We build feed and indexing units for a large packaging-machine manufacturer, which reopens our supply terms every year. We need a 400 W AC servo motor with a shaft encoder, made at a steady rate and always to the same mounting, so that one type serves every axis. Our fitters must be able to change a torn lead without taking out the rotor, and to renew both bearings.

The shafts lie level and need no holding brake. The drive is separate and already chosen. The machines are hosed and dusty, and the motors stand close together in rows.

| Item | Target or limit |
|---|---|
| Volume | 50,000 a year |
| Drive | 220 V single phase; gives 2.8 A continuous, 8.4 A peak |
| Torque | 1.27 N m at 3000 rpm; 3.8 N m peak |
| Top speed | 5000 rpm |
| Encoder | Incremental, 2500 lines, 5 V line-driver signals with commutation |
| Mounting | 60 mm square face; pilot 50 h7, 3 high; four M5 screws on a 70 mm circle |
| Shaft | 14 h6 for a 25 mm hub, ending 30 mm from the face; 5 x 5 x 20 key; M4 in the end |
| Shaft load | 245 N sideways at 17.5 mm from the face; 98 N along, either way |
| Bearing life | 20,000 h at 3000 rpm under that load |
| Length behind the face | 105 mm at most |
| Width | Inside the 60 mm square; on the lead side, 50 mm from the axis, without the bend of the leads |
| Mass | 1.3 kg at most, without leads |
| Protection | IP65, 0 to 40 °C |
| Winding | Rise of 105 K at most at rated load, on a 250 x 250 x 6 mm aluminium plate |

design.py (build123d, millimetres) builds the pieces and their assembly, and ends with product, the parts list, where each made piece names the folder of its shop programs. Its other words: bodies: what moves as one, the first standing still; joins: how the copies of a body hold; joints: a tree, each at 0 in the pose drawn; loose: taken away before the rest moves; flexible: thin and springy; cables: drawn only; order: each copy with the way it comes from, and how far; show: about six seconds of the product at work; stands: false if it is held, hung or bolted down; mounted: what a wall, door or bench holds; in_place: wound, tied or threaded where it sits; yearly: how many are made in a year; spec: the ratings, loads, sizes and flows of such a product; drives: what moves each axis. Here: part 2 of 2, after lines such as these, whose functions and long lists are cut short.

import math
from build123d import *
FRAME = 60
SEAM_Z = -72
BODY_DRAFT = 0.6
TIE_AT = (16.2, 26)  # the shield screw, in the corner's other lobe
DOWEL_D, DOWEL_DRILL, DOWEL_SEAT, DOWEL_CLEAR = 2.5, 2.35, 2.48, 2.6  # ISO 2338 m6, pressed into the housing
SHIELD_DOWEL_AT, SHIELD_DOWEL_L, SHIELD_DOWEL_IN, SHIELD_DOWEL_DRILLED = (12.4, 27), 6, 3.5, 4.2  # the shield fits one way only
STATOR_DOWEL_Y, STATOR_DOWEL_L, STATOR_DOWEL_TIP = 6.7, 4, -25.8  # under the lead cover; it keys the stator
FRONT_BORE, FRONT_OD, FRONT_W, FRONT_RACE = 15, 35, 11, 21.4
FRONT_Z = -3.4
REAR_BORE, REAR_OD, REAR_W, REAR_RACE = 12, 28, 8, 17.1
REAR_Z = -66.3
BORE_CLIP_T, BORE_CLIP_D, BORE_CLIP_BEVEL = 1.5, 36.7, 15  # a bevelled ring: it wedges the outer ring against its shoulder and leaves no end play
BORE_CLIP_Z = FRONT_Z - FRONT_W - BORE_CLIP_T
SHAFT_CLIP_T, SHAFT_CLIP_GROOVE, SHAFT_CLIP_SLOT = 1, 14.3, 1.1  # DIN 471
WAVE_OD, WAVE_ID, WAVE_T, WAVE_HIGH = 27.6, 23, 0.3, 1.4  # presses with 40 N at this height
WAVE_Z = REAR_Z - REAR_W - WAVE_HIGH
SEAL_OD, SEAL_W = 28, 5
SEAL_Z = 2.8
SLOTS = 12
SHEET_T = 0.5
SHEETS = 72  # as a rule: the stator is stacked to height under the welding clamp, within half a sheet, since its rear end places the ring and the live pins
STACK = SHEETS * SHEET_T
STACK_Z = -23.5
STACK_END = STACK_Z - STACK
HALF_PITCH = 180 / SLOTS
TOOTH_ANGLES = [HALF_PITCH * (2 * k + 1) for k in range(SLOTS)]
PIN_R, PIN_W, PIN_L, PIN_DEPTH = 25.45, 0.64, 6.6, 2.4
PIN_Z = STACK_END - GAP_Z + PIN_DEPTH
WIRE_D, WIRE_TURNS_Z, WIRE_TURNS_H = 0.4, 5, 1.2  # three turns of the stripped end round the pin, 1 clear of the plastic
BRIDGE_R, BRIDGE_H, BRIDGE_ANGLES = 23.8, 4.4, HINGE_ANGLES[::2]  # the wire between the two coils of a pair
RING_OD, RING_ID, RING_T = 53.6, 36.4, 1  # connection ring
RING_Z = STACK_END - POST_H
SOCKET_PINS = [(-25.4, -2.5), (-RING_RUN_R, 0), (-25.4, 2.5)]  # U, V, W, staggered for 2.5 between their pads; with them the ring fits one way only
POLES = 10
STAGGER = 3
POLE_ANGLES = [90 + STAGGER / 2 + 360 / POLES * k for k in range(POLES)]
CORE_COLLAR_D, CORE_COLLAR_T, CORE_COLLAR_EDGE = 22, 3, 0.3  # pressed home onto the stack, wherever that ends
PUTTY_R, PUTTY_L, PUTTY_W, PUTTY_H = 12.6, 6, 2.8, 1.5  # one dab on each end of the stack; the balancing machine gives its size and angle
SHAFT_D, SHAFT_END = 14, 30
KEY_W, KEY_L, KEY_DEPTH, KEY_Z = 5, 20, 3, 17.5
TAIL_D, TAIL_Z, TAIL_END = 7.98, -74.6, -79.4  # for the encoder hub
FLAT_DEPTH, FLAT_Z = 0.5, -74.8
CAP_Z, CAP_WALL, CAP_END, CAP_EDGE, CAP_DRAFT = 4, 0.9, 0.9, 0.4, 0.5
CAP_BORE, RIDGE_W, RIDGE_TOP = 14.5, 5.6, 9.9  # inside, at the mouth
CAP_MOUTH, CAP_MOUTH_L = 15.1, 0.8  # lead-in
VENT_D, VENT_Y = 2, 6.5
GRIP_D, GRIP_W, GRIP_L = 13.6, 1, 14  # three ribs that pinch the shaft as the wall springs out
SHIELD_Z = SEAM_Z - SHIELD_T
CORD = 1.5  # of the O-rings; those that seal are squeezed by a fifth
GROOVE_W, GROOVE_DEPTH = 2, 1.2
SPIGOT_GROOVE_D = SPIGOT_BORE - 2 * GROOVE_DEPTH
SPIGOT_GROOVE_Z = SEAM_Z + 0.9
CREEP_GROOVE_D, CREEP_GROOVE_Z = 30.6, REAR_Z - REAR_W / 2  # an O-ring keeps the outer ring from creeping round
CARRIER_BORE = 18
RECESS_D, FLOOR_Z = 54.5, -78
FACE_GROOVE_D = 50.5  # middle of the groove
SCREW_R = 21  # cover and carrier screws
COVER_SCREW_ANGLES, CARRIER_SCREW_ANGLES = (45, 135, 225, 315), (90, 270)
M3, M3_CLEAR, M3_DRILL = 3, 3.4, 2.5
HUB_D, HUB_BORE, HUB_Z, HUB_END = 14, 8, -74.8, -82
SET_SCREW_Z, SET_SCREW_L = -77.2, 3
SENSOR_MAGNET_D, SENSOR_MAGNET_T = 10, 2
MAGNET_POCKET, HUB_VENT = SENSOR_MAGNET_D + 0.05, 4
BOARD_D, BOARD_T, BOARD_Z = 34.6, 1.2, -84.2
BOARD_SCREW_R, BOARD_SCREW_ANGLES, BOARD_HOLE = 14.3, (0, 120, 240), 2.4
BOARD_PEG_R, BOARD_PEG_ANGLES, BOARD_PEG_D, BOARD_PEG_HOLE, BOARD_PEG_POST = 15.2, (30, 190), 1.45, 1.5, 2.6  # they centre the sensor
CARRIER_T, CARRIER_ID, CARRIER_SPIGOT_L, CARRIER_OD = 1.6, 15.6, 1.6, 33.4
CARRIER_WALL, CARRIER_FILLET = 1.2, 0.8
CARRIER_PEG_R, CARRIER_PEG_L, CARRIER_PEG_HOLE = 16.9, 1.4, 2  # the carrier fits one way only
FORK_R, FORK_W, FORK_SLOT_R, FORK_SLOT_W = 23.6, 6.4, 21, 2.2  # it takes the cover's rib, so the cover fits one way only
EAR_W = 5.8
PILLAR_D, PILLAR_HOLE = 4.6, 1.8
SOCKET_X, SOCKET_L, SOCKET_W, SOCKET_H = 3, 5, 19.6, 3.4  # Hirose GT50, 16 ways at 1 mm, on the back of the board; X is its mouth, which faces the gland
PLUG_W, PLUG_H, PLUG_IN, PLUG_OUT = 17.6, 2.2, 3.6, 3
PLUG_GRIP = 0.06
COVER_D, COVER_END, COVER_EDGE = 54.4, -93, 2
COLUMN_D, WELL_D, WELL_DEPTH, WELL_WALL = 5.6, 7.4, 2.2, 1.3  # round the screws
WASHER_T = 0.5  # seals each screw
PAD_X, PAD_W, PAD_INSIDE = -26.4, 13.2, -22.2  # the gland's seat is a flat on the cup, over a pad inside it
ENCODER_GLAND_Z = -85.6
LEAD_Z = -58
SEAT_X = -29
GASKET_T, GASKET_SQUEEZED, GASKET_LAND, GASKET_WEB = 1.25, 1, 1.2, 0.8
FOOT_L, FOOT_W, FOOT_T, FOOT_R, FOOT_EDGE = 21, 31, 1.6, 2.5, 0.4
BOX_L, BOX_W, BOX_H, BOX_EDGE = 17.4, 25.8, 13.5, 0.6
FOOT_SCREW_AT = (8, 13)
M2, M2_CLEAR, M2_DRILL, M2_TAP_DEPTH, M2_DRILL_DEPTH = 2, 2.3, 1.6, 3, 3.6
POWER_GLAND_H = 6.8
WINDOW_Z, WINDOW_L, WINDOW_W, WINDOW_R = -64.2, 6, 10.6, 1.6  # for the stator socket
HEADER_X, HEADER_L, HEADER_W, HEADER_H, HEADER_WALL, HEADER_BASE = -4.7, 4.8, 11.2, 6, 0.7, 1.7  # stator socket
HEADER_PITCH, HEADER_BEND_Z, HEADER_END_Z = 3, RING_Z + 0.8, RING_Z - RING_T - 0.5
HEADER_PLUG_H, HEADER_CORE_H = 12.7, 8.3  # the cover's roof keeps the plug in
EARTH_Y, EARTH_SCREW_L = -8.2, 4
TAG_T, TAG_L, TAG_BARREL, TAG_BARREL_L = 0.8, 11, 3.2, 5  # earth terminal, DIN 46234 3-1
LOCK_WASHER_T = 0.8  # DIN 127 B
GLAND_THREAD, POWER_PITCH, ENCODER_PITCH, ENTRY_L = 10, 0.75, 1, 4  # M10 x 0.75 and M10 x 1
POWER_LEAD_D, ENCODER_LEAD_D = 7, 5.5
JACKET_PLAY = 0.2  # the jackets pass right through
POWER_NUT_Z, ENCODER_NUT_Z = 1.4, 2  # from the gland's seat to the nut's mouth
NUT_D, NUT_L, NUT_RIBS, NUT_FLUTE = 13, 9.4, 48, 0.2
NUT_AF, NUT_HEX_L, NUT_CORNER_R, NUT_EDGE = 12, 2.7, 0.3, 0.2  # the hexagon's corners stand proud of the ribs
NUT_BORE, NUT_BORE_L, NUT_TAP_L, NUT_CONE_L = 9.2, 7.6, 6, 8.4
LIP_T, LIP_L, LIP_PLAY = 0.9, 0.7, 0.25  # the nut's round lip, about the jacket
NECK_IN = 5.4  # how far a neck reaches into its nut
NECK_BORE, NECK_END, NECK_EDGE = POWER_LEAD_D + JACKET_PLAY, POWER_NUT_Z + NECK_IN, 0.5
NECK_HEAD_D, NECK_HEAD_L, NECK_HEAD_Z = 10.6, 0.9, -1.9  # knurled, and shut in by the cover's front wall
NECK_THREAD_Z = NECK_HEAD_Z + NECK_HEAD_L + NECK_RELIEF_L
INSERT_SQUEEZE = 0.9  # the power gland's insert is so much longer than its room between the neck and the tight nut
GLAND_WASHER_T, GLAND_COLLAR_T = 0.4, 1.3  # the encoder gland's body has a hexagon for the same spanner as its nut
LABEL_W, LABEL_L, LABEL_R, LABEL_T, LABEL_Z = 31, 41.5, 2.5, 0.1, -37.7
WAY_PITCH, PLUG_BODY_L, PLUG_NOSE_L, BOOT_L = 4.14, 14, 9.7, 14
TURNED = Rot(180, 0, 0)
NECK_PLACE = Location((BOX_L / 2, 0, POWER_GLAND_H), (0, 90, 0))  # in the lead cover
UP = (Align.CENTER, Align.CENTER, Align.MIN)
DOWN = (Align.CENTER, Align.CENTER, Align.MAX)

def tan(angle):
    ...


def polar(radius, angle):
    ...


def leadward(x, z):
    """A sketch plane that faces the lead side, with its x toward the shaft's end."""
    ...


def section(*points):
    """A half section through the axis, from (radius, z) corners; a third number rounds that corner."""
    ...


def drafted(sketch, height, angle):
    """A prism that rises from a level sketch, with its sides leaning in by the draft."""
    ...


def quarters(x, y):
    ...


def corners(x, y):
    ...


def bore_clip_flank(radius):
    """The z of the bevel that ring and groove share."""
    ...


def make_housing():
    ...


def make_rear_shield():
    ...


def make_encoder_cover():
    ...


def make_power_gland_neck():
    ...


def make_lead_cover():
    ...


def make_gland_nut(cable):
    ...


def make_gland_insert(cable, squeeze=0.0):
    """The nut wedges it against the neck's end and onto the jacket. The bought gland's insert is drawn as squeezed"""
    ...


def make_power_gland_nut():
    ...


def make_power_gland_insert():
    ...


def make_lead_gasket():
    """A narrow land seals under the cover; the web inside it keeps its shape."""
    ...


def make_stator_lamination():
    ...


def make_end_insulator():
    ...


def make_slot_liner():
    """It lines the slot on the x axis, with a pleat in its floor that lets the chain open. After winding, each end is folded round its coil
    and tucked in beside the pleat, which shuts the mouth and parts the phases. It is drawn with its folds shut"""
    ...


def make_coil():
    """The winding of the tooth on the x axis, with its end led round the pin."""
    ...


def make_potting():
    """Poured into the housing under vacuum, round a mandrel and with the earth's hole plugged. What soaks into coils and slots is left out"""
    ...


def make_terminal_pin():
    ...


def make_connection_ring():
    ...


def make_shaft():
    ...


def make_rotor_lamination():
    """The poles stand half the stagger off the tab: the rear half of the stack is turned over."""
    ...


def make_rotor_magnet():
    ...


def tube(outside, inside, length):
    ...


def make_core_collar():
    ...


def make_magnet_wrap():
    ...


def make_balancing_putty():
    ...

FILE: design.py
def make_shaft_cap():
    def outline(grow):
        with BuildSketch(Plane.XY.offset(CAP_Z)) as flat:
            Circle(CAP_BORE / 2 + grow)
            Rectangle(RIDGE_W + 2 * grow, RIDGE_TOP + grow, align=(Align.CENTER, Align.MIN))
            fillet(flat.vertices().filter_by(lambda v: v.Y > 1), 0.6)
        return flat.sketch

    with BuildPart() as cap:
        add(drafted(outline(CAP_WALL), SHAFT_END + CAP_END - CAP_Z, CAP_DRAFT))
        fillet(cap.faces().sort_by(Axis.Z)[-1].edges(), CAP_EDGE)
        add(drafted(outline(0), SHAFT_END - CAP_Z, CAP_DRAFT), mode=Mode.SUBTRACT)
        fillet(cap.faces().filter_by(Plane.XY).sort_by(Axis.Z)[1].edges(), CAP_EDGE * 0.75)
        with Locations((0, 0, CAP_Z)):
            Cone(CAP_MOUTH / 2, CAP_BORE / 2 - 0.05, CAP_MOUTH_L, align=UP, mode=Mode.SUBTRACT)
        for angle in (30, 150, 270):
            with BuildSketch(Plane.XZ.rotated((0, 0, angle))):
                Polygon((GRIP_D / 2, SHAFT_END), (GRIP_D / 2, SHAFT_END - GRIP_L + 3), (CAP_BORE / 2, SHAFT_END - GRIP_L), (CAP_BORE / 2 + 0.2, SHAFT_END), align=None)
            extrude(amount=GRIP_W / 2, both=True)
        with Locations((0, VENT_Y, SHAFT_END)):
            Cylinder(VENT_D / 2, CAP_END, align=UP, mode=Mode.SUBTRACT)
    return cap.part


def make_encoder_hub():
    with BuildPart() as hub:
        revolve(section((HUB_BORE / 2 + 0.3, HUB_Z), (HUB_D / 2 - 0.3, HUB_Z), (HUB_D / 2, HUB_Z - 0.3), (HUB_D / 2, HUB_END + 0.3), (HUB_D / 2 - 0.3, HUB_END),
                        (MAGNET_POCKET / 2, HUB_END), (MAGNET_POCKET / 2, HUB_END + SENSOR_MAGNET_T), (HUB_VENT / 2, HUB_END + SENSOR_MAGNET_T), (HUB_VENT / 2, TAIL_END),
                        (HUB_BORE / 2, TAIL_END), (HUB_BORE / 2, HUB_Z - 0.3)))
        with Locations(Location((0, 0, SET_SCREW_Z), (-90, 0, 0)), Location((0, 0, SET_SCREW_Z), (0, 90, 0))):
            Cylinder(M3 / 2, HUB_D, align=UP, mode=Mode.SUBTRACT)
    return hub.part


def make_encoder_carrier():
    """Its z points to the rear from the shield's floor."""
    height = FLOOR_Z - BOARD_Z
    with BuildPart() as carrier:
        with BuildSketch():
            Circle(CARRIER_OD / 2)
            SlotCenterToCenter(2 * SCREW_R, EAR_W, rotation=90)
            RectangleRounded(FORK_R, FORK_W, 1, align=(Align.MIN, Align.CENTER))
            with Locations((FORK_R, 0)):
                RectangleRounded(2 * (FORK_R - FORK_SLOT_R), FORK_SLOT_W, 0.5, mode=Mode.SUBTRACT)
            Circle(CARRIER_ID / 2, mode=Mode.SUBTRACT)
            with Locations(*[polar(SCREW_R, a) for a in CARRIER_SCREW_ANGLES]):
                Circle(M3_CLEAR / 2, mode=Mode.SUBTRACT)
        extrude(amount=CARRIER_T)
        revolve(section((CARRIER_ID / 2, 0), (CARRIER_BORE / 2 - 0.03, 0), (CARRIER_BORE / 2 - 0.03, 0.3 - CARRIER_SPIGOT_L), (CARRIER_BORE / 2 - 0.33, -CARRIER_SPIGOT_L),
                        (CARRIER_ID / 2, -CARRIER_SPIGOT_L)))
        with Locations((0, CARRIER_PEG_R)):
            Cylinder(DOWEL_D / 2, CARRIER_PEG_L, align=DOWN)
        chamfer(carrier.edges(Select.LAST).group_by(Axis.Z)[0], 0.3)
        # dust wall, pillars and pegs for the board
        outer = CARRIER_OD / 2 - 0.2
        inner = outer - CARRIER_WALL - 0.2
        revolve(section((inner - 1, CARRIER_T / 2), (outer, CARRIER_T / 2), (outer, CARRIER_T), (outer - 0.1, height), (inner + 0.1, height), (inner, CARRIER_T, CARRIER_FILLET), (inner - 1, CARRIER_T)))
        with Locations(*[(*polar(BOARD_SCREW_R, -a), CARRIER_T) for a in BOARD_SCREW_ANGLES]):
            Cone(PILLAR_D / 2 + 0.05, PILLAR_D / 2 - 0.1, height - CARRIER_T, align=UP)
        with Locations(*[(*polar(BOARD_SCREW_R, -a), 0) for a in BOARD_SCREW_ANGLES]):
            Cone(PILLAR_HOLE / 2 - 0.04, PILLAR_HOLE / 2 + 0.03, height, align=UP, mode=Mode.SUBTRACT)
        with Locations(*[(*polar(BOARD_PEG_R, -a), height) for a in BOARD_PEG_ANGLES]):
            Cone(BOARD_PEG_POST / 2 + 0.05, BOARD_PEG_POST / 2 - 0.05, height - CARRIER_T, align=DOWN)
            Cylinder(BOARD_PEG_D / 2, BOARD_T, align=UP)
        chamfer(carrier.edges().group_by(Axis.Z)[-1], 0.3)
    return carrier.part


def make_encoder_board():
    with BuildPart() as board:
        with BuildSketch():
            Circle(BOARD_D / 2)
            with Locations(*[polar(BOARD_SCREW_R, a) for a in BOARD_SCREW_ANGLES]):
                Circle(BOARD_HOLE / 2, mode=Mode.SUBTRACT)
            with Locations(*[polar(BOARD_PEG_R, a) for a in BOARD_PEG_ANGLES]):
                Circle(BOARD_PEG_HOLE / 2, mode=Mode.SUBTRACT)
        extrude(amount=BOARD_T)
    return board.part


def make_nameplate():
    with BuildPart() as label:
        with BuildSketch():
            RectangleRounded(LABEL_W, LABEL_L, LABEL_R)
        extrude(amount=LABEL_T)
    return label.part


# Bought parts


def ball_track(race, width, play=0.0):
    """The room that the balls sweep; they run in a groove of the inner ring."""
    ball = 0.26 * width
    with BuildPart() as track:
        with Locations((0, 0, width / 2)):
            Torus(race / 2 + 0.6 * ball, ball + play)
    return track.part


def make_outer_ring(outside, race, width):
    """Outer ring with its balls and shields; the shields are sunk below both faces."""
    land = outside / 2 - (outside - race) / 5
    with BuildPart() as ring:
        revolve(section((race / 2 + 0.05, 0.4), (land, 0.4), (land, 0), (outside / 2 - 0.3, 0), (outside / 2, 0.3), (outside / 2, width - 0.3), (outside / 2 - 0.3, width),
                        (land, width), (land, width - 0.4), (race / 2 + 0.05, width - 0.4)))
        add(ball_track(race, width))
    return ring.part


def make_inner_ring(bore, race, width):
    with BuildPart() as ring:
        revolve(section((bore / 2, 0.3), (bore / 2 + 0.3, 0), (race / 2, 0), (race / 2, width), (bore / 2 + 0.3, width), (bore / 2, width - 0.3)))
        add(ball_track(race, width, 0.01), mode=Mode.SUBTRACT)
    return ring.part


def make_oil_seal():
    """The air side lies on z = 0."""
    r, h, w = FRONT_BORE / 2, (SEAL_OD - FRONT_BORE) / 2, SEAL_W
    case = [(0.93, 0), (1, 0.1), (1, 0.9), (0.93, 1), (0.76, 1), (0.72, 0.95), (0.72, 0.28)]
    lips = [(0.3, 0.28), (0.25, 0.42), (0.3, 0.56), (0.3, 0.76), (0.36, 0.8), (0.36, 0.88), (0.3, 0.95), (0.23, 0.95), (0, 0.72), (0.2, 0.28), (0, 0.1), (0, 0.04), (0.22, 0.12), (0.3, 0.12), (0.36, 0)]
    with BuildPart() as seal:
        with BuildSketch(Plane.XZ):
            with BuildLine():
                Polyline(*[(r + a * h, b * w) for a, b in case], *[(r + a * w, b * w) for a, b in lips], close=True)
            make_face()
            with Locations((r + 0.34 * w, 0.66 * w)):
                Circle(0.07 * w)  # garter spring
        revolve()
    return seal.part


def make_bore_circlip(lug=5.4, back=3.4, hole=2.5, gap=6.8):
    outer = BORE_CLIP_D / 2
    reach, across = outer - lug + hole, gap / 2 + hole
    turn = math.asin(across / reach)
    with BuildPart() as ring:
        with BuildSketch() as flat:
            Circle(outer + back)
            with Locations((0, -0.2 * back)):
                Circle(outer - 0.8 * back, mode=Mode.SUBTRACT)
            with Locations(Location((0, 0, 0), (0, 0, math.degrees(turn)))):
                with Locations((-gap / 4, -outer)):
                    Rectangle(2 * hole + gap / 2, 2 * lug)
            mirror(about=Plane.YZ)
            Circle(outer, mode=Mode.INTERSECT)
            Rectangle(gap, 2 * outer, align=(Align.CENTER, Align.MAX), mode=Mode.SUBTRACT)
            fillet(flat.vertices(), 0.2 * back)
            with Locations(*[(side * across, -reach * math.cos(turn)) for side in (-1, 1)]):
                Circle(hole / 2, mode=Mode.SUBTRACT)
        extrude(amount=BORE_CLIP_T)
        revolve(section((FRONT_OD / 2, 0), (outer + 1, 0), (outer + 1, bore_clip_flank(outer + 1) - BORE_CLIP_Z)), mode=Mode.SUBTRACT)
    return ring.part


def make_shaft_circlip(lug=3.6, back=2.2, hole=1.7, wide=3.4, gap=3.3):
    inner, across = SHAFT_CLIP_GROOVE / 2, (gap + wide) / 2
    with BuildPart() as ring:
        with BuildSketch() as flat:
            with Locations((0, 0.2 * back)):
                Circle(inner + 0.8 * back)
            with Locations((-across, -0.6 * inner), (across, -0.6 * inner)):
                Rectangle(wide, inner + lug, align=(Align.CENTER, Align.MAX))
            Circle(inner + lug, mode=Mode.INTERSECT)
            Circle(inner, mode=Mode.SUBTRACT)
            Rectangle(gap, inner + 2 * lug, align=(Align.CENTER, Align.MAX), mode=Mode.SUBTRACT)
            fillet(flat.vertices(), 0.15 * back)
            down = math.sqrt((inner + lug - hole) ** 2 - across**2)
            with Locations((-across, -down), (across, -down)):
                Circle(hole / 2, mode=Mode.SUBTRACT)
        extrude(amount=SHAFT_CLIP_T)
    return ring.part


def make_wave_washer():
    def wave(radius):
        rise = (WAVE_HIGH - WAVE_T) / 2
        return Edge.make_spline([(*polar(radius, a), rise + rise * math.cos(math.radians(3 * a))) for a in range(0, 360, 10)], periodic=True)

    with BuildPart() as washer:
        extrude(Face.make_surface_from_curves(wave(WAVE_ID / 2), wave(WAVE_OD / 2)), amount=WAVE_T, dir=(0, 0, 1))
    return washer.part


def make_key():
    with BuildPart() as key:
        with BuildSketch():
            SlotOverall(KEY_L, KEY_W)
        extrude(amount=KEY_W)
        chamfer(key.edges().group_by(Axis.Z)[0] + key.edges().group_by(Axis.Z)[-1], 0.3)
    return key.part


def make_dowel(length):
    with BuildPart() as dowel:
        Cylinder(DOWEL_D / 2, length, align=UP)
        chamfer(dowel.edges().filter_by(GeomType.CIRCLE), DOWEL_D / 10)
    return dowel.part


def make_o_ring(mean_d):
    with BuildPart() as ring:
        Torus(mean_d / 2, CORD / 2)
    return ring.part


def make_screw(d, length, head_d, head_h, crown=0.0, socket=0.0, point=0.0):
    """A hexagon socket of the size given, or else a cross recess."""
    with BuildPart() as screw:
        Cylinder(head_d / 2, head_h, align=UP)
        fillet(screw.edges().group_by(Axis.Z)[-1], crown or 0.25)
        tip = point or 0.12 * d
        revolve(section((0, 0), (d / 2, 0), (d / 2, tip - length), (0.2 if point else d / 2 - tip, -length), (0, -length)))
        with BuildSketch(Plane.XY.offset(head_h)):
            if socket:
                RegularPolygon(socket / 2, 6, major_radius=False)
            else:
                Rectangle(0.55 * head_d, 0.13 * head_d)
                Rectangle(0.13 * head_d, 0.55 * head_d)
        extrude(amount=-0.55 * head_h, mode=Mode.SUBTRACT)
    return screw.part


def make_set_screw():
    with BuildPart() as screw:
        Cylinder(M3 / 2, SET_SCREW_L, align=DOWN)
        chamfer(screw.edges().group_by(Axis.Z)[0], 0.36)
        with BuildSketch():
            RegularPolygon(0.75, 6, major_radius=False)
        extrude(amount=-1.2, mode=Mode.SUBTRACT)
    return screw.part


def make_sensor_magnet():
    with BuildPart() as magnet:
        Cylinder(SENSOR_MAGNET_D / 2, SENSOR_MAGNET_T, align=UP)
        chamfer(magnet.edges().filter_by(GeomType.CIRCLE), 0.2)
    return magnet.part


def make_earth_terminal():
    with BuildPart() as terminal:
        with BuildSketch():
            Circle(3)
            Rectangle(TAG_L - TAG_BARREL_L + 0.5, TAG_BARREL - 0.4, align=(Align.MIN, Align.CENTER))
            Circle(1.6, mode=Mode.SUBTRACT)
        extrude(amount=TAG_T)
        with BuildSketch(Plane.YZ.offset(TAG_L)):
            with Locations((0, TAG_BARREL / 2 + 0.05)):
                Circle(TAG_BARREL / 2)
                Circle(TAG_BARREL / 2 - TAG_T, mode=Mode.SUBTRACT)
        extrude(amount=-TAG_BARREL_L)
    return terminal.part


def make_lock_washer():
    with BuildPart() as washer:
        add(tube(6.2, 3.1, LOCK_WASHER_T))
        Box(4, 0.3, LOCK_WASHER_T, align=(Align.MIN, Align.CENTER, Align.MIN), mode=Mode.SUBTRACT)
    return washer.part


def make_gland_body():
    r, bore, end = GLAND_THREAD / 2, (ENCODER_LEAD_D + JACKET_PLAY) / 2, ENCODER_NUT_Z + NECK_IN
    with BuildPart() as body:
        with BuildSketch(Plane.XY.offset(GLAND_WASHER_T)):
            RegularPolygon(NUT_AF / 2, 6, major_radius=False)
            Circle(NUT_D / 2, mode=Mode.INTERSECT)
            Circle(bore, mode=Mode.SUBTRACT)
        extrude(amount=GLAND_COLLAR_T)
        revolve(section((bore, -ENTRY_L), (r - 0.5, -ENTRY_L), (r, 0.5 - ENTRY_L), (r, end), (bore, end)))
    return body.part


def header_room(grow):
    """The inside of the stator socket's shroud; one corner is cut off as a key."""
    with BuildSketch(Plane((HEADER_X, 0, 1))) as room:
        Rectangle(HEADER_L - 2 * HEADER_WALL + grow, HEADER_W - 2 * HEADER_WALL + grow)
        chamfer(room.vertices().group_by(Axis.X)[0].sort_by(Axis.Y)[0], 1)
    return room.sketch


def make_stator_socket():
    """In the coordinates of the lead cover's seat. Its base shuts the window, and its three pins turn to the rear, through the connection ring."""
    bend, end = HEADER_BEND_Z - LEAD_Z, HEADER_END_Z - LEAD_Z
    with BuildPart() as socket:
        with BuildSketch(Plane((WINDOW_Z - LEAD_Z, 0, 0))):
            RectangleRounded(WINDOW_L + PLUG_GRIP, WINDOW_W + PLUG_GRIP, WINDOW_R + PLUG_GRIP / 2)
        extrude(amount=-HEADER_BASE)
        with Locations((HEADER_X, 0)):
            Box(HEADER_L, HEADER_W, HEADER_H, align=UP)
        extrude(header_room(0), amount=HEADER_H, mode=Mode.SUBTRACT)
        for x, y in SOCKET_PINS:
            with Locations((bend, y, SEAT_X - x)):
                Box(PIN_W, PIN_W, x - SEAT_X, align=UP)
            with Locations((end, y, SEAT_X - x)):
                Box(bend + PIN_W / 2 - end, PIN_W, PIN_W, align=(Align.MIN, Align.CENTER, Align.CENTER))
    return socket.part


def make_stator_plug():
    """In the coordinates of the lead cover's seat. The cores leave it toward the gland."""
    with BuildPart() as plug:
        extrude(header_room(PLUG_GRIP), amount=HEADER_H - 1)
        with Locations((HEADER_X, 0, HEADER_H)):
            Box(HEADER_L - 0.4, HEADER_W - 0.4, HEADER_PLUG_H - HEADER_H, align=UP)
        chamfer(plug.edges().group_by(Axis.Z)[-1], 0.4)
    return plug.part


def make_board_socket():
    """Its mouth lies on x = 0 and faces -x."""
    with BuildPart() as socket:
        Box(SOCKET_L, SOCKET_W, SOCKET_H, align=(Align.MIN, Align.CENTER, Align.MIN))
        with Locations((0, 0, SOCKET_H / 2)):
            Box(PLUG_IN, PLUG_W, PLUG_H, align=(Align.MIN, Align.CENTER, Align.CENTER), mode=Mode.SUBTRACT)
    return socket.part


def make_board_plug():
    with BuildPart() as plug:
        with Locations((0, 0, SOCKET_H / 2)):
            Box(PLUG_IN, PLUG_W + PLUG_GRIP, PLUG_H + PLUG_GRIP, align=(Align.MIN, Align.CENTER, Align.CENTER))
            Box(PLUG_OUT, SOCKET_W - 0.4, SOCKET_H - 0.2, align=(Align.MAX, Align.CENTER, Align.CENTER))
    return plug.part


def plug_height(rows):
    return rows * WAY_PITCH + 1.5


def make_lead_plug(columns, rows, cable):
    """A latching plug along +x, with its boot; the lead enters at the origin."""
    width, height = columns * WAY_PITCH + 1.5, plug_height(rows)
    with BuildPart() as plug:
        with BuildSketch(Plane.YZ):
            Circle(cable / 2 + 0.7)
        with BuildSketch(Plane.YZ.offset(BOOT_L)):
            RectangleRounded(width - 1, height - 1, 2)
        loft()
        with BuildSketch(Plane.YZ.offset(BOOT_L)):
            RectangleRounded(width, height, 0.6)
        extrude(amount=PLUG_BODY_L)
        with BuildSketch(Plane.YZ.offset(BOOT_L + PLUG_BODY_L)):
            with GridLocations(WAY_PITCH, WAY_PITCH, columns, rows):
                Circle(1.8)
                Circle(1.1, mode=Mode.SUBTRACT)
            with Locations(((columns - 1) * WAY_PITCH / 2 + 1.2, (rows - 1) * WAY_PITCH / 2 + 1.2)):
                Rectangle(1.2, 1.2)  # key
        extrude(amount=PLUG_NOSE_L)
        with Locations((BOOT_L + PLUG_BODY_L / 2, 0, height / 2)):
            Box(2, 3.4, 1.6, align=UP)
            with Locations((3, 0, 1.6)):
                Box(18, 3.4, 1.1, align=UP)  # latch
    return plug.part


# Places
MOTOR = Location((0, 0, FRAME / 2), (90, 0, 0))
BOARD_BACK = MOTOR * Pos(0, 0, BOARD_Z - BOARD_T) * TURNED
LEAD_SEAT = MOTOR * leadward(SEAT_X, LEAD_Z).location
LEAD_COVER = LEAD_SEAT * Pos(0, 0, GASKET_SQUEEZED)
POWER_GLAND = LEAD_COVER * NECK_PLACE
ENCODER_GLAND = MOTOR * leadward(PAD_X, ENCODER_GLAND_Z).location * Rot(0, 0, 30)
POWER_NUT, ENCODER_NUT = POWER_GLAND * Pos(0, 0, POWER_NUT_Z) * Rot(0, 0, -86), ENCODER_GLAND * Pos(0, 0, ENCODER_NUT_Z)
POWER_PLUG = Location((-98, 122, plug_height(2) / 2), (0, 0, 45))
ENCODER_PLUG = Location((-98, 158, plug_height(3) / 2), (0, 0, 20))


def at(z, x=0.0, y=0.0):
    return MOTOR * Pos(x, y, z)


if __name__ == "__main__":
    stator_sheet, rotor_sheet, insulator, liner, coil = make_stator_lamination(), make_rotor_lamination(), make_end_insulator(), make_slot_liner(), make_coil()
    pin, magnet, putty, set_screw = make_terminal_pin(), make_rotor_magnet(), make_balancing_putty(), make_set_screw()
    tie_screw, cover_screw = make_screw(M3, 12, 5.5, 3, socket=2.5), make_screw(M3, 18, 5.7, 1.65, crown=1.4, socket=2)
    foot_screw, carrier_screw = make_screw(M2, 5, 4, 1.6, crown=0.9), make_screw(M3, 6, 5.6, 2.4, crown=1.3)
    board_screw, washer = make_screw(2.2, 6.5, 4.2, 1.8, crown=0.8, point=1.7), tube(7, 3.2, WASHER_T)
    middle = STACK_Z - STACK / 2
    assembly = Compound(children=[
        MOTOR * make_housing(),  # Housing-1
        MOTOR * make_rear_shield(),  # Rear shield-1
        MOTOR * make_encoder_cover(),  # Encoder cover-1
        LEAD_COVER * make_lead_cover(),  # Lead cover-1
        LEAD_SEAT * make_lead_gasket(),  # Lead gasket-1
        at(LABEL_Z, y=FRAME / 2 + LABEL_Z * tan(BODY_DRAFT)) * Rot(-90 - BODY_DRAFT, 0, 0) * make_nameplate(),  # Nameplate-1
        *[at(STACK_Z - SHEET_T * (k + 1)) * stator_sheet for k in range(SHEETS)],  # Stator lamination
        *[at(STACK_Z) * Rot(0, 0, a) * insulator for a in TOOTH_ANGLES],  # End insulator
        *[at(STACK_END) * Rot(0, 0, a) * TURNED * insulator for a in TOOTH_ANGLES],  # End insulator
        *[at(middle) * Rot(0, 0, a - HALF_PITCH) * liner for a in TOOTH_ANGLES],  # Slot liner
        *[at(middle) * Rot(0, 0, a) * coil for a in TOOTH_ANGLES],  # Coil
        *[at(PIN_Z, *polar(PIN_R, a)) * Rot(0, 0, a) * TURNED * pin for a in TOOTH_ANGLES],  # Terminal pin
        at(RING_Z - RING_T) * make_connection_ring(),  # Connection ring-1
        MOTOR * make_potting(),  # Potting-1

        LEAD_SEAT * Pos(0, STATOR_DOWEL_Y, SEAT_X - STATOR_DOWEL_TIP) * make_dowel(STATOR_DOWEL_L),  # Stator dowel-1
        LEAD_SEAT * make_stator_socket(),  # Stator socket-1
        LEAD_SEAT * make_stator_plug(),  # Stator plug-1
        MOTOR * make_shaft(),  # Shaft-1
        *[at(STACK_Z - SHEET_T * (k + 1)) * rotor_sheet for k in range(SHEETS // 2)],  # Rotor lamination
        *[at(middle - SHEET_T * k) * Rot(0, 180, 0) * rotor_sheet for k in range(SHEETS // 2)],  # Rotor lamination
        *[at(middle + STACK / 4) * Rot(0, 0, a) * magnet for a in POLE_ANGLES],  # Rotor magnet
        *[at(middle - STACK / 4) * Rot(0, 0, a - STAGGER) * magnet for a in POLE_ANGLES],  # Rotor magnet
        at(STACK_END) * make_magnet_wrap(),  # Magnet wrap-1
        at(STACK_Z, y=PUTTY_R) * putty,  # Balancing putty-1
        at(STACK_END, y=PUTTY_R) * TURNED * putty,  # Balancing putty-2
        at(FRONT_Z - FRONT_W) * make_outer_ring(FRONT_OD, FRONT_RACE, FRONT_W),  # Front bearing outer-1
        at(FRONT_Z - FRONT_W) * make_inner_ring(FRONT_BORE, FRONT_RACE, FRONT_W),  # Front bearing inner-1
        at(REAR_Z - REAR_W) * make_outer_ring(REAR_OD, REAR_RACE, REAR_W),  # Rear bearing outer-1
        at(REAR_Z - REAR_W) * make_inner_ring(REAR_BORE, REAR_RACE, REAR_W),  # Rear bearing inner-1
        at(BORE_CLIP_Z) * make_bore_circlip(),  # Bore circlip-1
        at(FRONT_Z) * make_shaft_circlip(),  # Shaft circlip-1
        at(STACK_END - CORE_COLLAR_T) * make_core_collar(),  # Core collar-1
        at(WAVE_Z) * make_wave_washer(),  # Wave washer-1
        at(SEAL_Z) * TURNED * make_oil_seal(),  # Oil seal-1
        at(KEY_Z, y=SHAFT_D / 2 - KEY_DEPTH) * Rot(-90, 0, 90) * make_key(),  # Key-1
        MOTOR * make_shaft_cap(),  # Shaft cap-1
        at(SPIGOT_GROOVE_Z + GROOVE_W / 2) * make_o_ring(SPIGOT_GROOVE_D + GROOVE_DEPTH),  # Shield O-ring-1
        at(FLOOR_Z + GROOVE_DEPTH / 2) * make_o_ring(FACE_GROOVE_D),  # Cover O-ring-1
        at(CREEP_GROOVE_Z) * make_o_ring((CREEP_GROOVE_D + REAR_OD) / 2),  # Bearing O-ring-1
        at(SEAM_Z + SHIELD_DOWEL_IN, *SHIELD_DOWEL_AT) * TURNED * make_dowel(SHIELD_DOWEL_L),  # Shield dowel-1
        *[at(SHIELD_Z, x, y) * TURNED * tie_screw for x, y in quarters(*TIE_AT)],  # Shield screw
        LEAD_SEAT * Pos(0, EARTH_Y, 0) * Rot(0, 0, 90) * make_earth_terminal(),  # Earth terminal-1
        LEAD_SEAT * Pos(0, EARTH_Y, TAG_T) * make_lock_washer(),  # Lock washer-1
        LEAD_SEAT * Pos(0, EARTH_Y, TAG_T + LOCK_WASHER_T) * make_screw(M3, EARTH_SCREW_L, 5.6, 2.4, crown=1.3),  # Earth screw-1
        MOTOR * make_encoder_hub(),  # Encoder hub-1
        at(SET_SCREW_Z, y=TAIL_D / 2 - FLAT_DEPTH + SET_SCREW_L) * Rot(-90, 0, 0) * set_screw,  # Set screw-1
        at(SET_SCREW_Z, x=TAIL_D / 2 + SET_SCREW_L) * Rot(0, 90, 0) * set_screw,  # Set screw-2
        at(HUB_END) * make_sensor_magnet(),  # Sensor magnet-1
        at(FLOOR_Z) * TURNED * make_encoder_carrier(),  # Encoder carrier-1
        *[at(FLOOR_Z - CARRIER_T, *polar(SCREW_R, a)) * TURNED * carrier_screw for a in CARRIER_SCREW_ANGLES],  # Carrier screw
        at(BOARD_Z - BOARD_T) * make_encoder_board(),  # Encoder board-1
        BOARD_BACK * Pos(SOCKET_X, 0, 0) * make_board_socket(),  # Board socket-1
        BOARD_BACK * Pos(SOCKET_X, 0, 0) * make_board_plug(),  # Board plug-1
        *[at(BOARD_Z - BOARD_T, *polar(BOARD_SCREW_R, a)) * TURNED * board_screw for a in BOARD_SCREW_ANGLES],  # Board screw
        *[at(COVER_END + WELL_DEPTH, *polar(SCREW_R, a)) * TURNED * washer for a in COVER_SCREW_ANGLES],  # Sealing washer
        *[at(COVER_END + WELL_DEPTH - WASHER_T, *polar(SCREW_R, a)) * TURNED * cover_screw for a in COVER_SCREW_ANGLES],  # Cover screw
        *[LEAD_COVER * Pos(x, y, FOOT_T) * foot_screw for x, y in corners(*FOOT_SCREW_AT)],  # Lead cover screw
        POWER_GLAND * make_power_gland_neck(),  # Power gland neck-1
        POWER_NUT * Pos(0, 0, INSERT_SQUEEZE / 2) * make_power_gland_insert(),  # Power gland insert-1
        POWER_NUT * make_power_gland_nut(),  # Power gland nut-1
        ENCODER_GLAND * make_gland_body(),  # Encoder gland body-1
        ENCODER_GLAND * tube(NUT_AF, GLAND_THREAD, GLAND_WASHER_T),  # Encoder gland washer-1
        ENCODER_NUT * make_gland_insert(ENCODER_LEAD_D),  # Encoder gland insert-1
        ENCODER_NUT * make_gland_nut(ENCODER_LEAD_D),  # Encoder gland nut-1
        POWER_PLUG * make_lead_plug(2, 2, POWER_LEAD_D),  # Power plug-1
        ENCODER_PLUG * make_lead_plug(5, 3, ENCODER_LEAD_D),  # Encoder plug-1
    ])


def copies(piece, count):
    return [f"{piece}-{k + 1}" for k in range(count)]


def world(x, y, z):
    """A point in motor coordinates, as it lies in the product."""
    return [x, -z, y + FRAME / 2]


def lead(d, finish, *stations):
    """A wire inside the motor, through (point, heading) stations in motor coordinates."""
    return {"d": d, "finish": finish, "through": [["frame", world(*p), [h[0], -h[2], h[1]]] for p, h in stations]}


def outer_lead(d, *stations):
    return {"d": d, "finish": "black rubber", "through": [["frame", list(p), list(h)] for p, h in stations]}


def along(place, x=0.0, z=0.0):
    return tuple((place * Pos(x, 0, z)).position)


def cover_core(finish, *stations):
    """A core under the lead cover, through (point, heading) stations in the cover's coordinates, with heights from the seat."""
    return lead(CORE_D, finish, *[((SEAT_X - h, y, LEAD_Z + x), (-dh, dy, dx)) for (x, y, h), (dx, dy, dh) in stations])


def phase_core(way, finish):
    """Way -1 to 1, from the jacket's end into the stator plug."""
    return cover_core(finish, ((JACKET_X, way * CORE_PITCH, JACKET_H - (0.3 if way else 1.1)), (-1, 0, 0)), ((HEADER_X + HEADER_L / 2 - 0.2, way * HEADER_PITCH, HEADER_CORE_H), (-1, 0, 0)))


def earth_core():
    """It loops through the cover's empty wing, so it is the last core to part."""
    barrel, bend = (EARTH_Y + TAG_L, TAG_BARREL / 2 + 0.05), 3 * CORE_D
    return cover_core("yellow plastic", ((JACKET_X, -1, JACKET_H + 1.6), (-1, 0, 0.1)), ((-1.4, barrel[0] + 0.6, barrel[1] + 2 * bend + 0.1), (0, 1, 0)),
                      ((-0.5, barrel[0] + bend + 0.2, barrel[1] + bend), (0.15, 0, -1)), ((0, *barrel), (0, -1, 0)))


def coil_bridge(angle):
    """Two neighbouring teeth are wound from one wire."""
    (x, y), (u, v) = polar(BRIDGE_R, angle), polar(1, angle + 90)
    return lead(WIRE_D, "copper", *[((x + side * u, y + side * v, STACK_Z + BRIDGE_H), (u, v, 0)) for side in (-1.1, 1.1)])


def encoder_core(way):
    """One of 15 cores, way 0 to 14: from the jacket's end over the board's edge, straight into the plug."""
    y, z = 0.7 * (way // 3 - 2), ENCODER_GLAND_Z + 0.7 * (way % 3 - 1)
    return lead(0.6, "grey plastic", ((PAD_X + ENCODER_JACKET_IN, y, z), (1, 0, 0)), ((-BOARD_D / 2 - 0.3, 1.2 * y, z - 1.1), (1, y / 8, -0.15)),
                ((SOCKET_X - PLUG_OUT, way - 7.5, BOARD_Z - BOARD_T - SOCKET_H / 2), (1, 0, 0)))


CORE_D, CORE_PITCH = 1.5, 1.6  # 0.5 mm2, insulated for 150 C
POWER_JACKET_IN, ENCODER_JACKET_IN = 4 - NECK_HEAD_Z, ENTRY_L + 0.8  # both jackets end inside their covers; the power lead's keeps its cores 4 clear of the brass neck
JACKET_X, JACKET_H = BOX_L / 2 - POWER_JACKET_IN, GASKET_SQUEEZED + POWER_GLAND_H
STATOR_SHEETS, ROTOR_SHEETS, MAGNETS = copies("Stator lamination", SHEETS), copies("Rotor lamination", SHEETS), copies("Rotor magnet", 2 * POLES)
COILS, PINS, LINERS, INSULATORS = copies("Coil", SLOTS), copies("Terminal pin", SLOTS), copies("Slot liner", SLOTS), copies("End insulator", 2 * SLOTS)
DABS = copies("Balancing putty", 2)
FRONT, REAR, LEFT, RIGHT, TOP = [0, -1, 0], [0, 1, 0], [-1, 0, 0], [1, 0, 0], [0, 0, 1]
LAMINATION = {"material": "electrical steel M400-50A", "finish": "grey steel"}


def radial(angle):
    x, z = polar(1, angle)
    return [x, 0, z]


def put(names, way, travel):
    return {"put": [names] if isinstance(names, str) else names, "from": way, "travel": travel}


def gland_thread(male, start, end, pitch=ENCODER_PITCH):
    return {"male": male, "d": GLAND_THREAD, "pitch": pitch, "from": [0, 0, start], "to": [0, 0, end]}


# The four parts of one bought gland, drawn with the nut tight
GLAND = "cable gland M10 x 1 for cable of 3 to 6 mm, polyamide with FKM seals, IP68"
GLAND_PARTS = [f"Encoder gland {part}-1" for part in ("body", "washer", "insert", "nut")]

product = {
    "name": "400 W AC servo motor, 60 mm flange",
    "yearly": 50000,
    "pieces": {
        "Housing": {"folder": "housing", "material": "aluminium A380", "finish": "black paint"},  # its machined faces are bright
        "Rear shield": {"folder": "rear_shield", "material": "aluminium A380", "finish": "black paint"},
        "Encoder cover": {"folder": "encoder_cover", "material": "aluminium A380", "finish": "black paint"},
        "Lead cover": {"folder": "lead_cover", "material": "PA6-GF30 V0", "finish": "black plastic"},
        "Lead gasket": {"folder": "lead_gasket", "material": "rubber FKM", "finish": "black rubber"},
        "Power gland neck": {"folder": "power_gland_neck", "material": "brass C360", "finish": "brass", "threads": [gland_thread(True, NECK_THREAD_Z, NECK_END, POWER_PITCH)]},
        "Power gland nut": {"folder": "power_gland_nut", "material": "PA6-GF30 V0", "finish": "black plastic", "threads": [gland_thread(False, 0, NUT_TAP_L, POWER_PITCH)]},
        "Power gland insert": {"folder": "power_gland_insert", "material": "rubber FKM", "finish": "black rubber"},
        "Nameplate": {"folder": "nameplate", "material": "PET", "finish": "white plastic"},
        "Stator lamination": {"folder": "stator_lamination", **LAMINATION},
        "End insulator": {"folder": "end_insulator", "material": "PPS-GF40", "finish": "black plastic"},
        "Connection ring": {"folder": "connection_ring", "material": "FR4", "finish": "green"},
        "Shaft": {"folder": "shaft", "material": "steel C45", "finish": "bright steel"},
        "Rotor lamination": {"folder": "rotor_lamination", **LAMINATION},
        "Core collar": {"folder": "core_collar", "material": "free-cutting steel 11SMnPb30", "finish": "bright steel"},
        "Shaft cap": {"folder": "shaft_cap", "material": "LDPE", "finish": "translucent white plastic", "flexible": True},
        "Encoder hub": {"folder": "encoder_hub", "material": "aluminium 6061-T6", "finish": "aluminium"},
        "Encoder carrier": {"folder": "encoder_carrier", "material": "PBT-GF30 V0", "finish": "black plastic"},
        "Encoder board": {"folder": "encoder_board", "material": "FR4", "finish": "green"},
        "Coil": {"bought": "enamelled copper winding wire 0.355 mm, grade 2, class 180, 102 turns", "material": "copper", "finish": "copper", "grams": 9.1},
        "Slot liner": {"bought": "slot insulation NKN 0.15, class H, creased strip", "material": "aramid paper", "finish": "#e6d9a8 plastic", "grams": 0.33},
        "Terminal pin": {"bought": "square wire pin 0.64 x 6.6, tinned brass", "material": "brass", "finish": "tinned", "grams": 0.023},
        "Potting": {"bought": "epoxy potting resin, mineral filled, 1 W/mK, class H", "material": "epoxy resin", "finish": "black plastic", "grams": 39},
        "Stator socket": {"bought": "connector socket, right-angle, 3 ways at 3 mm, keyed, 300 V 9 A, 150 C", "material": "PA9T", "finish": "#e8e0c8 plastic", "grams": 0.6},
        "Stator plug": {"bought": "connector plug, right-angle, 3 ways at 3 mm, keyed, 300 V 9 A, 150 C", "material": "PA9T", "finish": "#e8e0c8 plastic", "grams": 0.8},
        "Stator dowel": {"bought": "ISO2338 2.5x4"},
        "Shield dowel": {"bought": "ISO2338 2.5x6"},
        "Rotor magnet": {"bought": "NdFeB arc magnet N48SH 8.2 x 2.8 x 17.9, crowned, nickel plated", "material": "NdFeB", "finish": "nickel", "grams": 2.95},
        "Magnet wrap": {"bought": "glass-fibre banding tape with epoxy resin, class H", "material": "glass fibre", "finish": "#c9b77a plastic", "grams": 1.1},
        "Balancing putty": {"bought": "two-part epoxy balancing compound, class F", "material": "epoxy resin", "finish": "blue plastic", "grams": 0.04},
        "Front bearing outer": {"bought": "BEARING 6202"},
        "Front bearing inner": {"bought": "BEARING 6202"},
        "Rear bearing outer": {"bought": "BEARING 6001"},
        "Rear bearing inner": {"bought": "BEARING 6001"},
        "Bore circlip": {"bought": "bevelled bore circlip 35 x 1.5, 15 degrees", "material": "spring steel", "finish": "blackened spring steel", "grams": 3.3, "flexible": True},
        "Shaft circlip": {"bought": "shaft circlip DIN 471 15 x 1, groove 14.3 x 1.1", "material": "spring steel", "finish": "blackened spring steel", "grams": 0.7},
        "Wave washer": {"bought": "wave spring washer for bearing 6001, 27.6 x 23 x 0.3, 40 N", "material": "spring steel", "finish": "bright steel", "grams": 0.43, "flexible": True},
        "Oil seal": {"bought": "rotary shaft seal 15 x 28 x 5, type AS, FKM", "material": "rubber", "finish": "black rubber", "grams": 4.5},
        "Key": {"bought": "parallel key DIN6885 A 5 x 5 x 20, steel C45", "material": "steel C45", "finish": "bright steel", "grams": 3.7},
        "Shield O-ring": {"bought": "ORING 52.5x1.5", "material": "rubber FKM"},
        "Cover O-ring": {"bought": "ORING 49x1.5", "material": "rubber FKM"},
        "Bearing O-ring": {"bought": "ORING 28x1.5", "material": "rubber FKM"},
        "Shield screw": {"bought": "ISO4762 M3x12"},
        "Earth terminal": {"bought": "crimp ring terminal DIN 46234 3-1, M3, 0.5-1 mm2, bare", "material": "copper, tinned", "finish": "tinned", "grams": 0.5},
        "Lock washer": {"bought": "spring lock washer M3, DIN 127 B, 3.1 x 6.2 x 0.8", "material": "spring steel", "finish": "zinc steel", "grams": 0.14},
        "Earth screw": {"bought": "ISO7045 M3x4"},
        "Set screw": {"bought": "ISO4026 M3x3"},
        "Sensor magnet": {"bought": "MAGNET 10x2"},  # a grade for 150 C, magnetised across its diameter
        "Carrier screw": {"bought": "ISO7045 M3x6"},
        "Board socket": {"bought": "Hirose GT50 socket, 16 ways at 1 mm, 50 V 1 A, 125 C", "material": "LCP", "finish": "#e8e0c8 plastic", "grams": 0.5},
        "Board plug": {"bought": "Hirose GT50 plug, 16 ways at 1 mm, keyed and latching, 50 V 1 A, 125 C", "material": "PA9T", "finish": "white plastic", "grams": 0.4},
        "Board screw": {"bought": "TAPPING 2.2x6.5"},
        "Sealing washer": {"bought": "NYLON M3"},
        "Cover screw": {"bought": "ISO7380 M3x18"},
        "Lead cover screw": {"bought": "ISO7045 M2x5", "finish": "blackened steel"},
        "Encoder gland body": {"bought": GLAND, "material": "pa66", "finish": "black plastic", "threads": [gland_thread(True, GLAND_WASHER_T, -ENTRY_L), gland_thread(True, GLAND_WASHER_T + GLAND_COLLAR_T, ENCODER_NUT_Z + NECK_IN)]},
        "Encoder gland washer": {"bought": GLAND, "material": "rubber FKM", "finish": "black rubber"},
        "Encoder gland insert": {"bought": GLAND, "material": "rubber FKM", "finish": "black rubber"},
        "Encoder gland nut": {"bought": GLAND, "material": "pa66", "finish": "black plastic", "threads": [gland_thread(False, 0, NUT_TAP_L)]},
        "Power plug": {"bought": "latching plug, 4 ways, keyed, 600 V 9 A, with boot", "material": "pa66", "finish": "white plastic", "grams": 4},
        "Encoder plug": {"bought": "latching plug, 15 ways, keyed, with boot", "material": "pa66", "finish": "white plastic", "grams": 10},
    },
    "bodies": {
        "frame": ["Housing-1"],
        "rotor": ["Shaft-1", *ROTOR_SHEETS, *MAGNETS, "Magnet wrap-1", *DABS, "Front bearing inner-1", "Rear bearing inner-1", "Shaft circlip-1", "Core collar-1", "Key-1",
                  "Encoder hub-1", "Set screw-1", "Set screw-2", "Sensor magnet-1"],
        "cap": ["Shaft cap-1"],
    },
    # The earth screw has a lock washer; every other machine screw goes in with thread locker
    "joins": [
        *[[a, b, "weld"] for a, b in zip(STATOR_SHEETS, STATOR_SHEETS[1:])],  # a laser seam behind each tooth, and one that shuts the chain
        *[[sheet, "Housing-1", "press"] for sheet in STATOR_SHEETS],  # shrunk in as a stack
        *[[coil, insulator, "tie"] for coil, insulator in zip(2 * COILS, INSULATORS)],  # wound round its tooth, two liners and two insulators
        *[[pin, insulator, "press"] for pin, insulator in zip(PINS, INSULATORS[SLOTS:])],
        *[[coil, pin, "solder"] for coil, pin in zip(COILS, PINS)],  # the winder strips the end; it is soldered in the open, before the ring goes on
        *[[pin, "Connection ring-1", "solder"] for pin in PINS],
        ["Stator socket-1", "Connection ring-1", "solder"],
        ["Stator socket-1", "Housing-1", "press"],
        ["Stator plug-1", "Stator socket-1", "press"],  # held by its contacts and the cover's roof
        *[["Potting-1", piece, "glue"] for piece in ("Housing-1", "Connection ring-1", *COILS, *LINERS)],
        ["Stator dowel-1", "Housing-1", "press"],
        ["Shield dowel-1", "Housing-1", "press"],
        *[[sheet, "Shaft-1", "press"] for sheet in ROTOR_SHEETS],  # the tabs carry the torque; shoulder and collar hold the stack endwise
        ["Core collar-1", "Shaft-1", "press"],
        *[[magnet, ROTOR_SHEETS[SHEETS // 4 - 1 + k // POLES * SHEETS // 2], "glue"] for k, magnet in enumerate(MAGNETS)],  # bonded to all 36 sheets of its row
        *[["Magnet wrap-1", magnet, "glue"] for magnet in MAGNETS],  # its resin cures on them
        *[[dab, sheet, "glue"] for dab, sheet in zip(DABS, (ROTOR_SHEETS[0], ROTOR_SHEETS[-1]))],
        ["Front bearing outer-1", "Housing-1", "press"],  # with a retaining compound of medium strength, which holds it when the housing is hot
        ["Front bearing inner-1", "Shaft-1", "press"],
        ["Rear bearing inner-1", "Shaft-1", "press"],
        ["Bore circlip-1", "Housing-1", "snap"],  # the circlips are sprung in with pliers
        ["Shaft circlip-1", "Shaft-1", "snap"],
        ["Oil seal-1", "Housing-1", "press"],  # its rubber case and lips are drawn as squeezed
        ["Key-1", "Shaft-1", "press"],  # between the flanks of its keyway
        ["Sensor magnet-1", "Encoder hub-1", "glue"],
        ["Board socket-1", "Encoder board-1", "solder"],
        ["Board plug-1", "Board socket-1", "press"],  # held by its latch and contacts
        ["Lead cover-1", "Power gland neck-1", "overmould"],
        ["Nameplate-1", "Housing-1", "glue"],
    ],
    "joints": [
        {"name": "shaft", "type": "hinge", "on": "frame", "moves": "rotor", "at": world(0, 0, 0), "axis": FRONT},
        {"name": "cap", "type": "slide", "on": "rotor", "moves": "cap", "at": world(0, 0, CAP_Z), "axis": FRONT, "range": [0, 45], "loose": True},  # pulled off before use
    ],
    # With the magnets at 110 C: 30 V per 1000 rpm; 2.8 A gives 1.38 N m before iron and seal losses, and 8.4 A gives 3.9 N m; 5000 rpm needs 170 V
    # At rated load 1.8 ohm a phase loses 60 W hot, and iron, seal and bearings 17 W. On a 250 x 250 x 6 plate the frame rises some 70 K,
    # and the potted winding 85 K of the 105 K that class F allows
    "drives": [{"joint": "shaft", "by": ["Coil-1", "Rotor magnet-1"], "rated": 1.27, "peak": 3.8, "speed": 30000, "brake": False}],
    # Rails, both from the separate servo drive, which holds the fuse and the overload trip, and whose stop circuit cuts the phases:
    #   U, V, W: 220 V PWM, 2.8 A rated, 8.4 A peak: power plug, 4 x 0.5 mm2 lead, stator plug and socket, connection ring, terminal pins, coils in star
    #   PE: power plug, green and yellow core, earth terminal on the housing's bare seat under the lead cover
    #   5 V, 0.2 A: encoder plug, screened lead of seven pairs and a drain wire, encoder board; A, B, Z and U, V, W come back on RS-422 pairs
    "cables": [
        outer_lead(POWER_LEAD_D, (along(POWER_GLAND, z=-POWER_JACKET_IN), FRONT), (along(POWER_NUT, z=NUT_L + LIP_L), FRONT),
                   ((-36.5, 19.5, 34.5), (-0.06, -0.93, 0.36)), ((-45, -0.5, 42), (-0.71, -0.68, 0.18)), ((-71.5, -8.5, 36.5), (-0.85, 0.14, -0.51)), ((-92.5, 5.5, 20), (-0.56, 0.69, -0.46)),
                   ((-106.5, 26.5, 9), (-0.47, 0.83, -0.29)), ((-119, 78, 9.4), (0.1, 1, 0)), (along(POWER_PLUG), (1, 1, 0))),
        earth_core(),
        *[phase_core(way, finish) for way, finish in ((-1, "red plastic"), (0, "blue plastic"), (1, "black plastic"))],
        *[coil_bridge(a) for a in BRIDGE_ANGLES],
        outer_lead(ENCODER_LEAD_D, (along(ENCODER_GLAND, z=-ENCODER_JACKET_IN), LEFT), (along(ENCODER_NUT, z=NUT_L + LIP_L), LEFT),
                   ((-52.5, 85, 28.5), (-1, 0, -0.1)), ((-70, 80.5, 21.5), (-0.69, -0.45, -0.57)), ((-81.5, 73, 11.5), (-0.73, -0.41, -0.54)), ((-112, 70, 2.8), (-1, 0.4, 0)),
                   ((-137, 110, 2.8), (0, 1, 0)), (along(ENCODER_PLUG), (*polar(1, 20), 0))),
        *[encoder_core(way) for way in range(15)],
    ],
    "order": [
        {"group": "stator", "steps": [
            {"put": STATOR_SHEETS[:1]},
            *[put(sheet, REAR, 5) for sheet in STATOR_SHEETS[1:]],
            put(LINERS, REAR, 45),  # the one at the chain's ends is slit in its pleat
            put(INSULATORS[:SLOTS], FRONT, 10),
            put(INSULATORS[SLOTS:], REAR, 10),
            put(PINS, REAR, 10),
            *[{"put": [coil], "in_place": "wound"} for coil in COILS],  # with the chain opened out, the needle has 7 mm between the tips
        ]},
        {"group": "rotor", "steps": [
            {"put": ["Shaft-1"]},
            *[put(sheet, REAR, 62) for sheet in ROTOR_SHEETS],  # pressed on as two interlocked half stacks
            put("Core collar-1", REAR, 30),
            *[put(magnet, radial(POLE_ANGLES[k % POLES] - k // POLES * STAGGER), 10) for k, magnet in enumerate(MAGNETS)],
            {"put": ["Magnet wrap-1"], "in_place": "wound"},
            *[put(dab, way, 10) for dab, way in zip(DABS, (FRONT, REAR))],  # the rotor is balanced in two planes to ISO 21940 G2.5, on its journals and with a half key
            put(["Rear bearing inner-1", "Rear bearing outer-1"], REAR, 20),
        ]},
        {"group": "shield", "steps": [
            {"put": ["Rear shield-1"]},
            put("Shield O-ring-1", FRONT, 10),
            put("Wave washer-1", FRONT, 15),
            put("Bearing O-ring-1", FRONT, 10),
        ]},
        {"group": "hub", "steps": [{"put": ["Encoder hub-1"]}, put("Sensor magnet-1", REAR, 5)]},
        {"group": "board", "steps": [{"put": ["Encoder board-1"]}, put("Board socket-1", REAR, 5)]},
        {"group": "earth screw", "steps": [{"put": ["Earth screw-1"]}, put("Lock washer-1", RIGHT, 6)]},
        # The lead cover is moulded round the neck. Both covers are threaded on their leads with the nuts loose, and slide back along them while the plugs go in
        {"group": "lead cover", "steps": [
            {"put": ["Power gland neck-1"]},
            put("Lead cover-1", REAR, 10),
            put("Power gland insert-1", FRONT, 10),
            put("Power gland nut-1", FRONT, 15),
        ]},
        {"group": "encoder cover", "steps": [{"put": ["Encoder cover-1"]}, put(GLAND_PARTS, LEFT, 10)]},
        {"put": ["Housing-1"]},
        put("Stator dowel-1", LEFT, 10),
        put("Shield dowel-1", REAR, 10),
        put("@stator", REAR, 60),  # into the housing at 150 C, which is still empty
        put("Stator socket-1", LEFT, 10),
        put("Connection ring-1", REAR, 15),
        {"put": ["Potting-1"], "in_place": "poured"},
        put(["Front bearing outer-1", "Front bearing inner-1"], REAR, 75),  # cold, through the stator's bore; it comes out the same way
        put("Bore circlip-1", REAR, 60),
        put("@rotor", REAR, 110),  # on a guide; a sleeve through the seal bore backs the front inner ring
        put("Shaft circlip-1", FRONT, 40),
        put("Oil seal-1", FRONT, 40),
        put("@hub", REAR, 10),
        put("Set screw-1", TOP, 8),
        put("Set screw-2", RIGHT, 8),
        put("@shield", REAR, 25),
        put(copies("Shield screw", 4), REAR, 20),
        put("Lead gasket-1", LEFT, 10),
        put("Earth terminal-1", LEFT, 10),
        put("@earth screw", LEFT, 10),
        put("Stator plug-1", LEFT, 10),
        put("@lead cover", LEFT, 15),
        put(copies("Lead cover screw", 4), LEFT, 20),
        put("Encoder carrier-1", REAR, 15),
        put(copies("Carrier screw", 2), REAR, 20),
        put("@board", REAR, 10),
        put(copies("Board screw", 3), REAR, 10),  # the sensor is then calibrated with the shaft turning, and its zero is stored
        put("Board plug-1", LEFT, 10),
        put("Cover O-ring-1", REAR, 20),
        put("@encoder cover", REAR, 20),
        put(copies("Sealing washer", 4), REAR, 10),
        put(copies("Cover screw", 4), REAR, 25),
        put(["Power plug-1", "Encoder plug-1"], TOP, 20),  # they come crimped to their leads
        put("Key-1", TOP, 10),
        put("Nameplate-1", TOP, 10),
        put("Shaft cap-1", FRONT, 30),
    ],
    "show": [
        {"move": {"cap": 45}, "seconds": 1},
        {"move": {"shaft": 90}, "seconds": 0.6},
        {"move": {"shaft": -90}, "seconds": 0.8},
        {"move": {"shaft": 1080}, "seconds": 2.4, "steady": True},
        {"move": {"shaft": 720}, "seconds": 1.2},
    ],
    "stands": False,
    "mounted": ["Housing-1"],
    "spec": {
        "grams": 1150,
        "volts": 220,
        "watts": 400,
        "ip": 65,
        "mates": [["Housing-1", "PCD 70"]],
        "loads": [{"on": "Shaft-1", "newtons": 245, "way": [0, 0, -1], "at": world(0, 0, KEY_Z)}, {"on": "Shaft-1", "newtons": 98, "way": REAR, "at": world(0, 0, SHAFT_END)},
                  {"joint": "shaft", "newton_metres": 3.8}],
    },
}
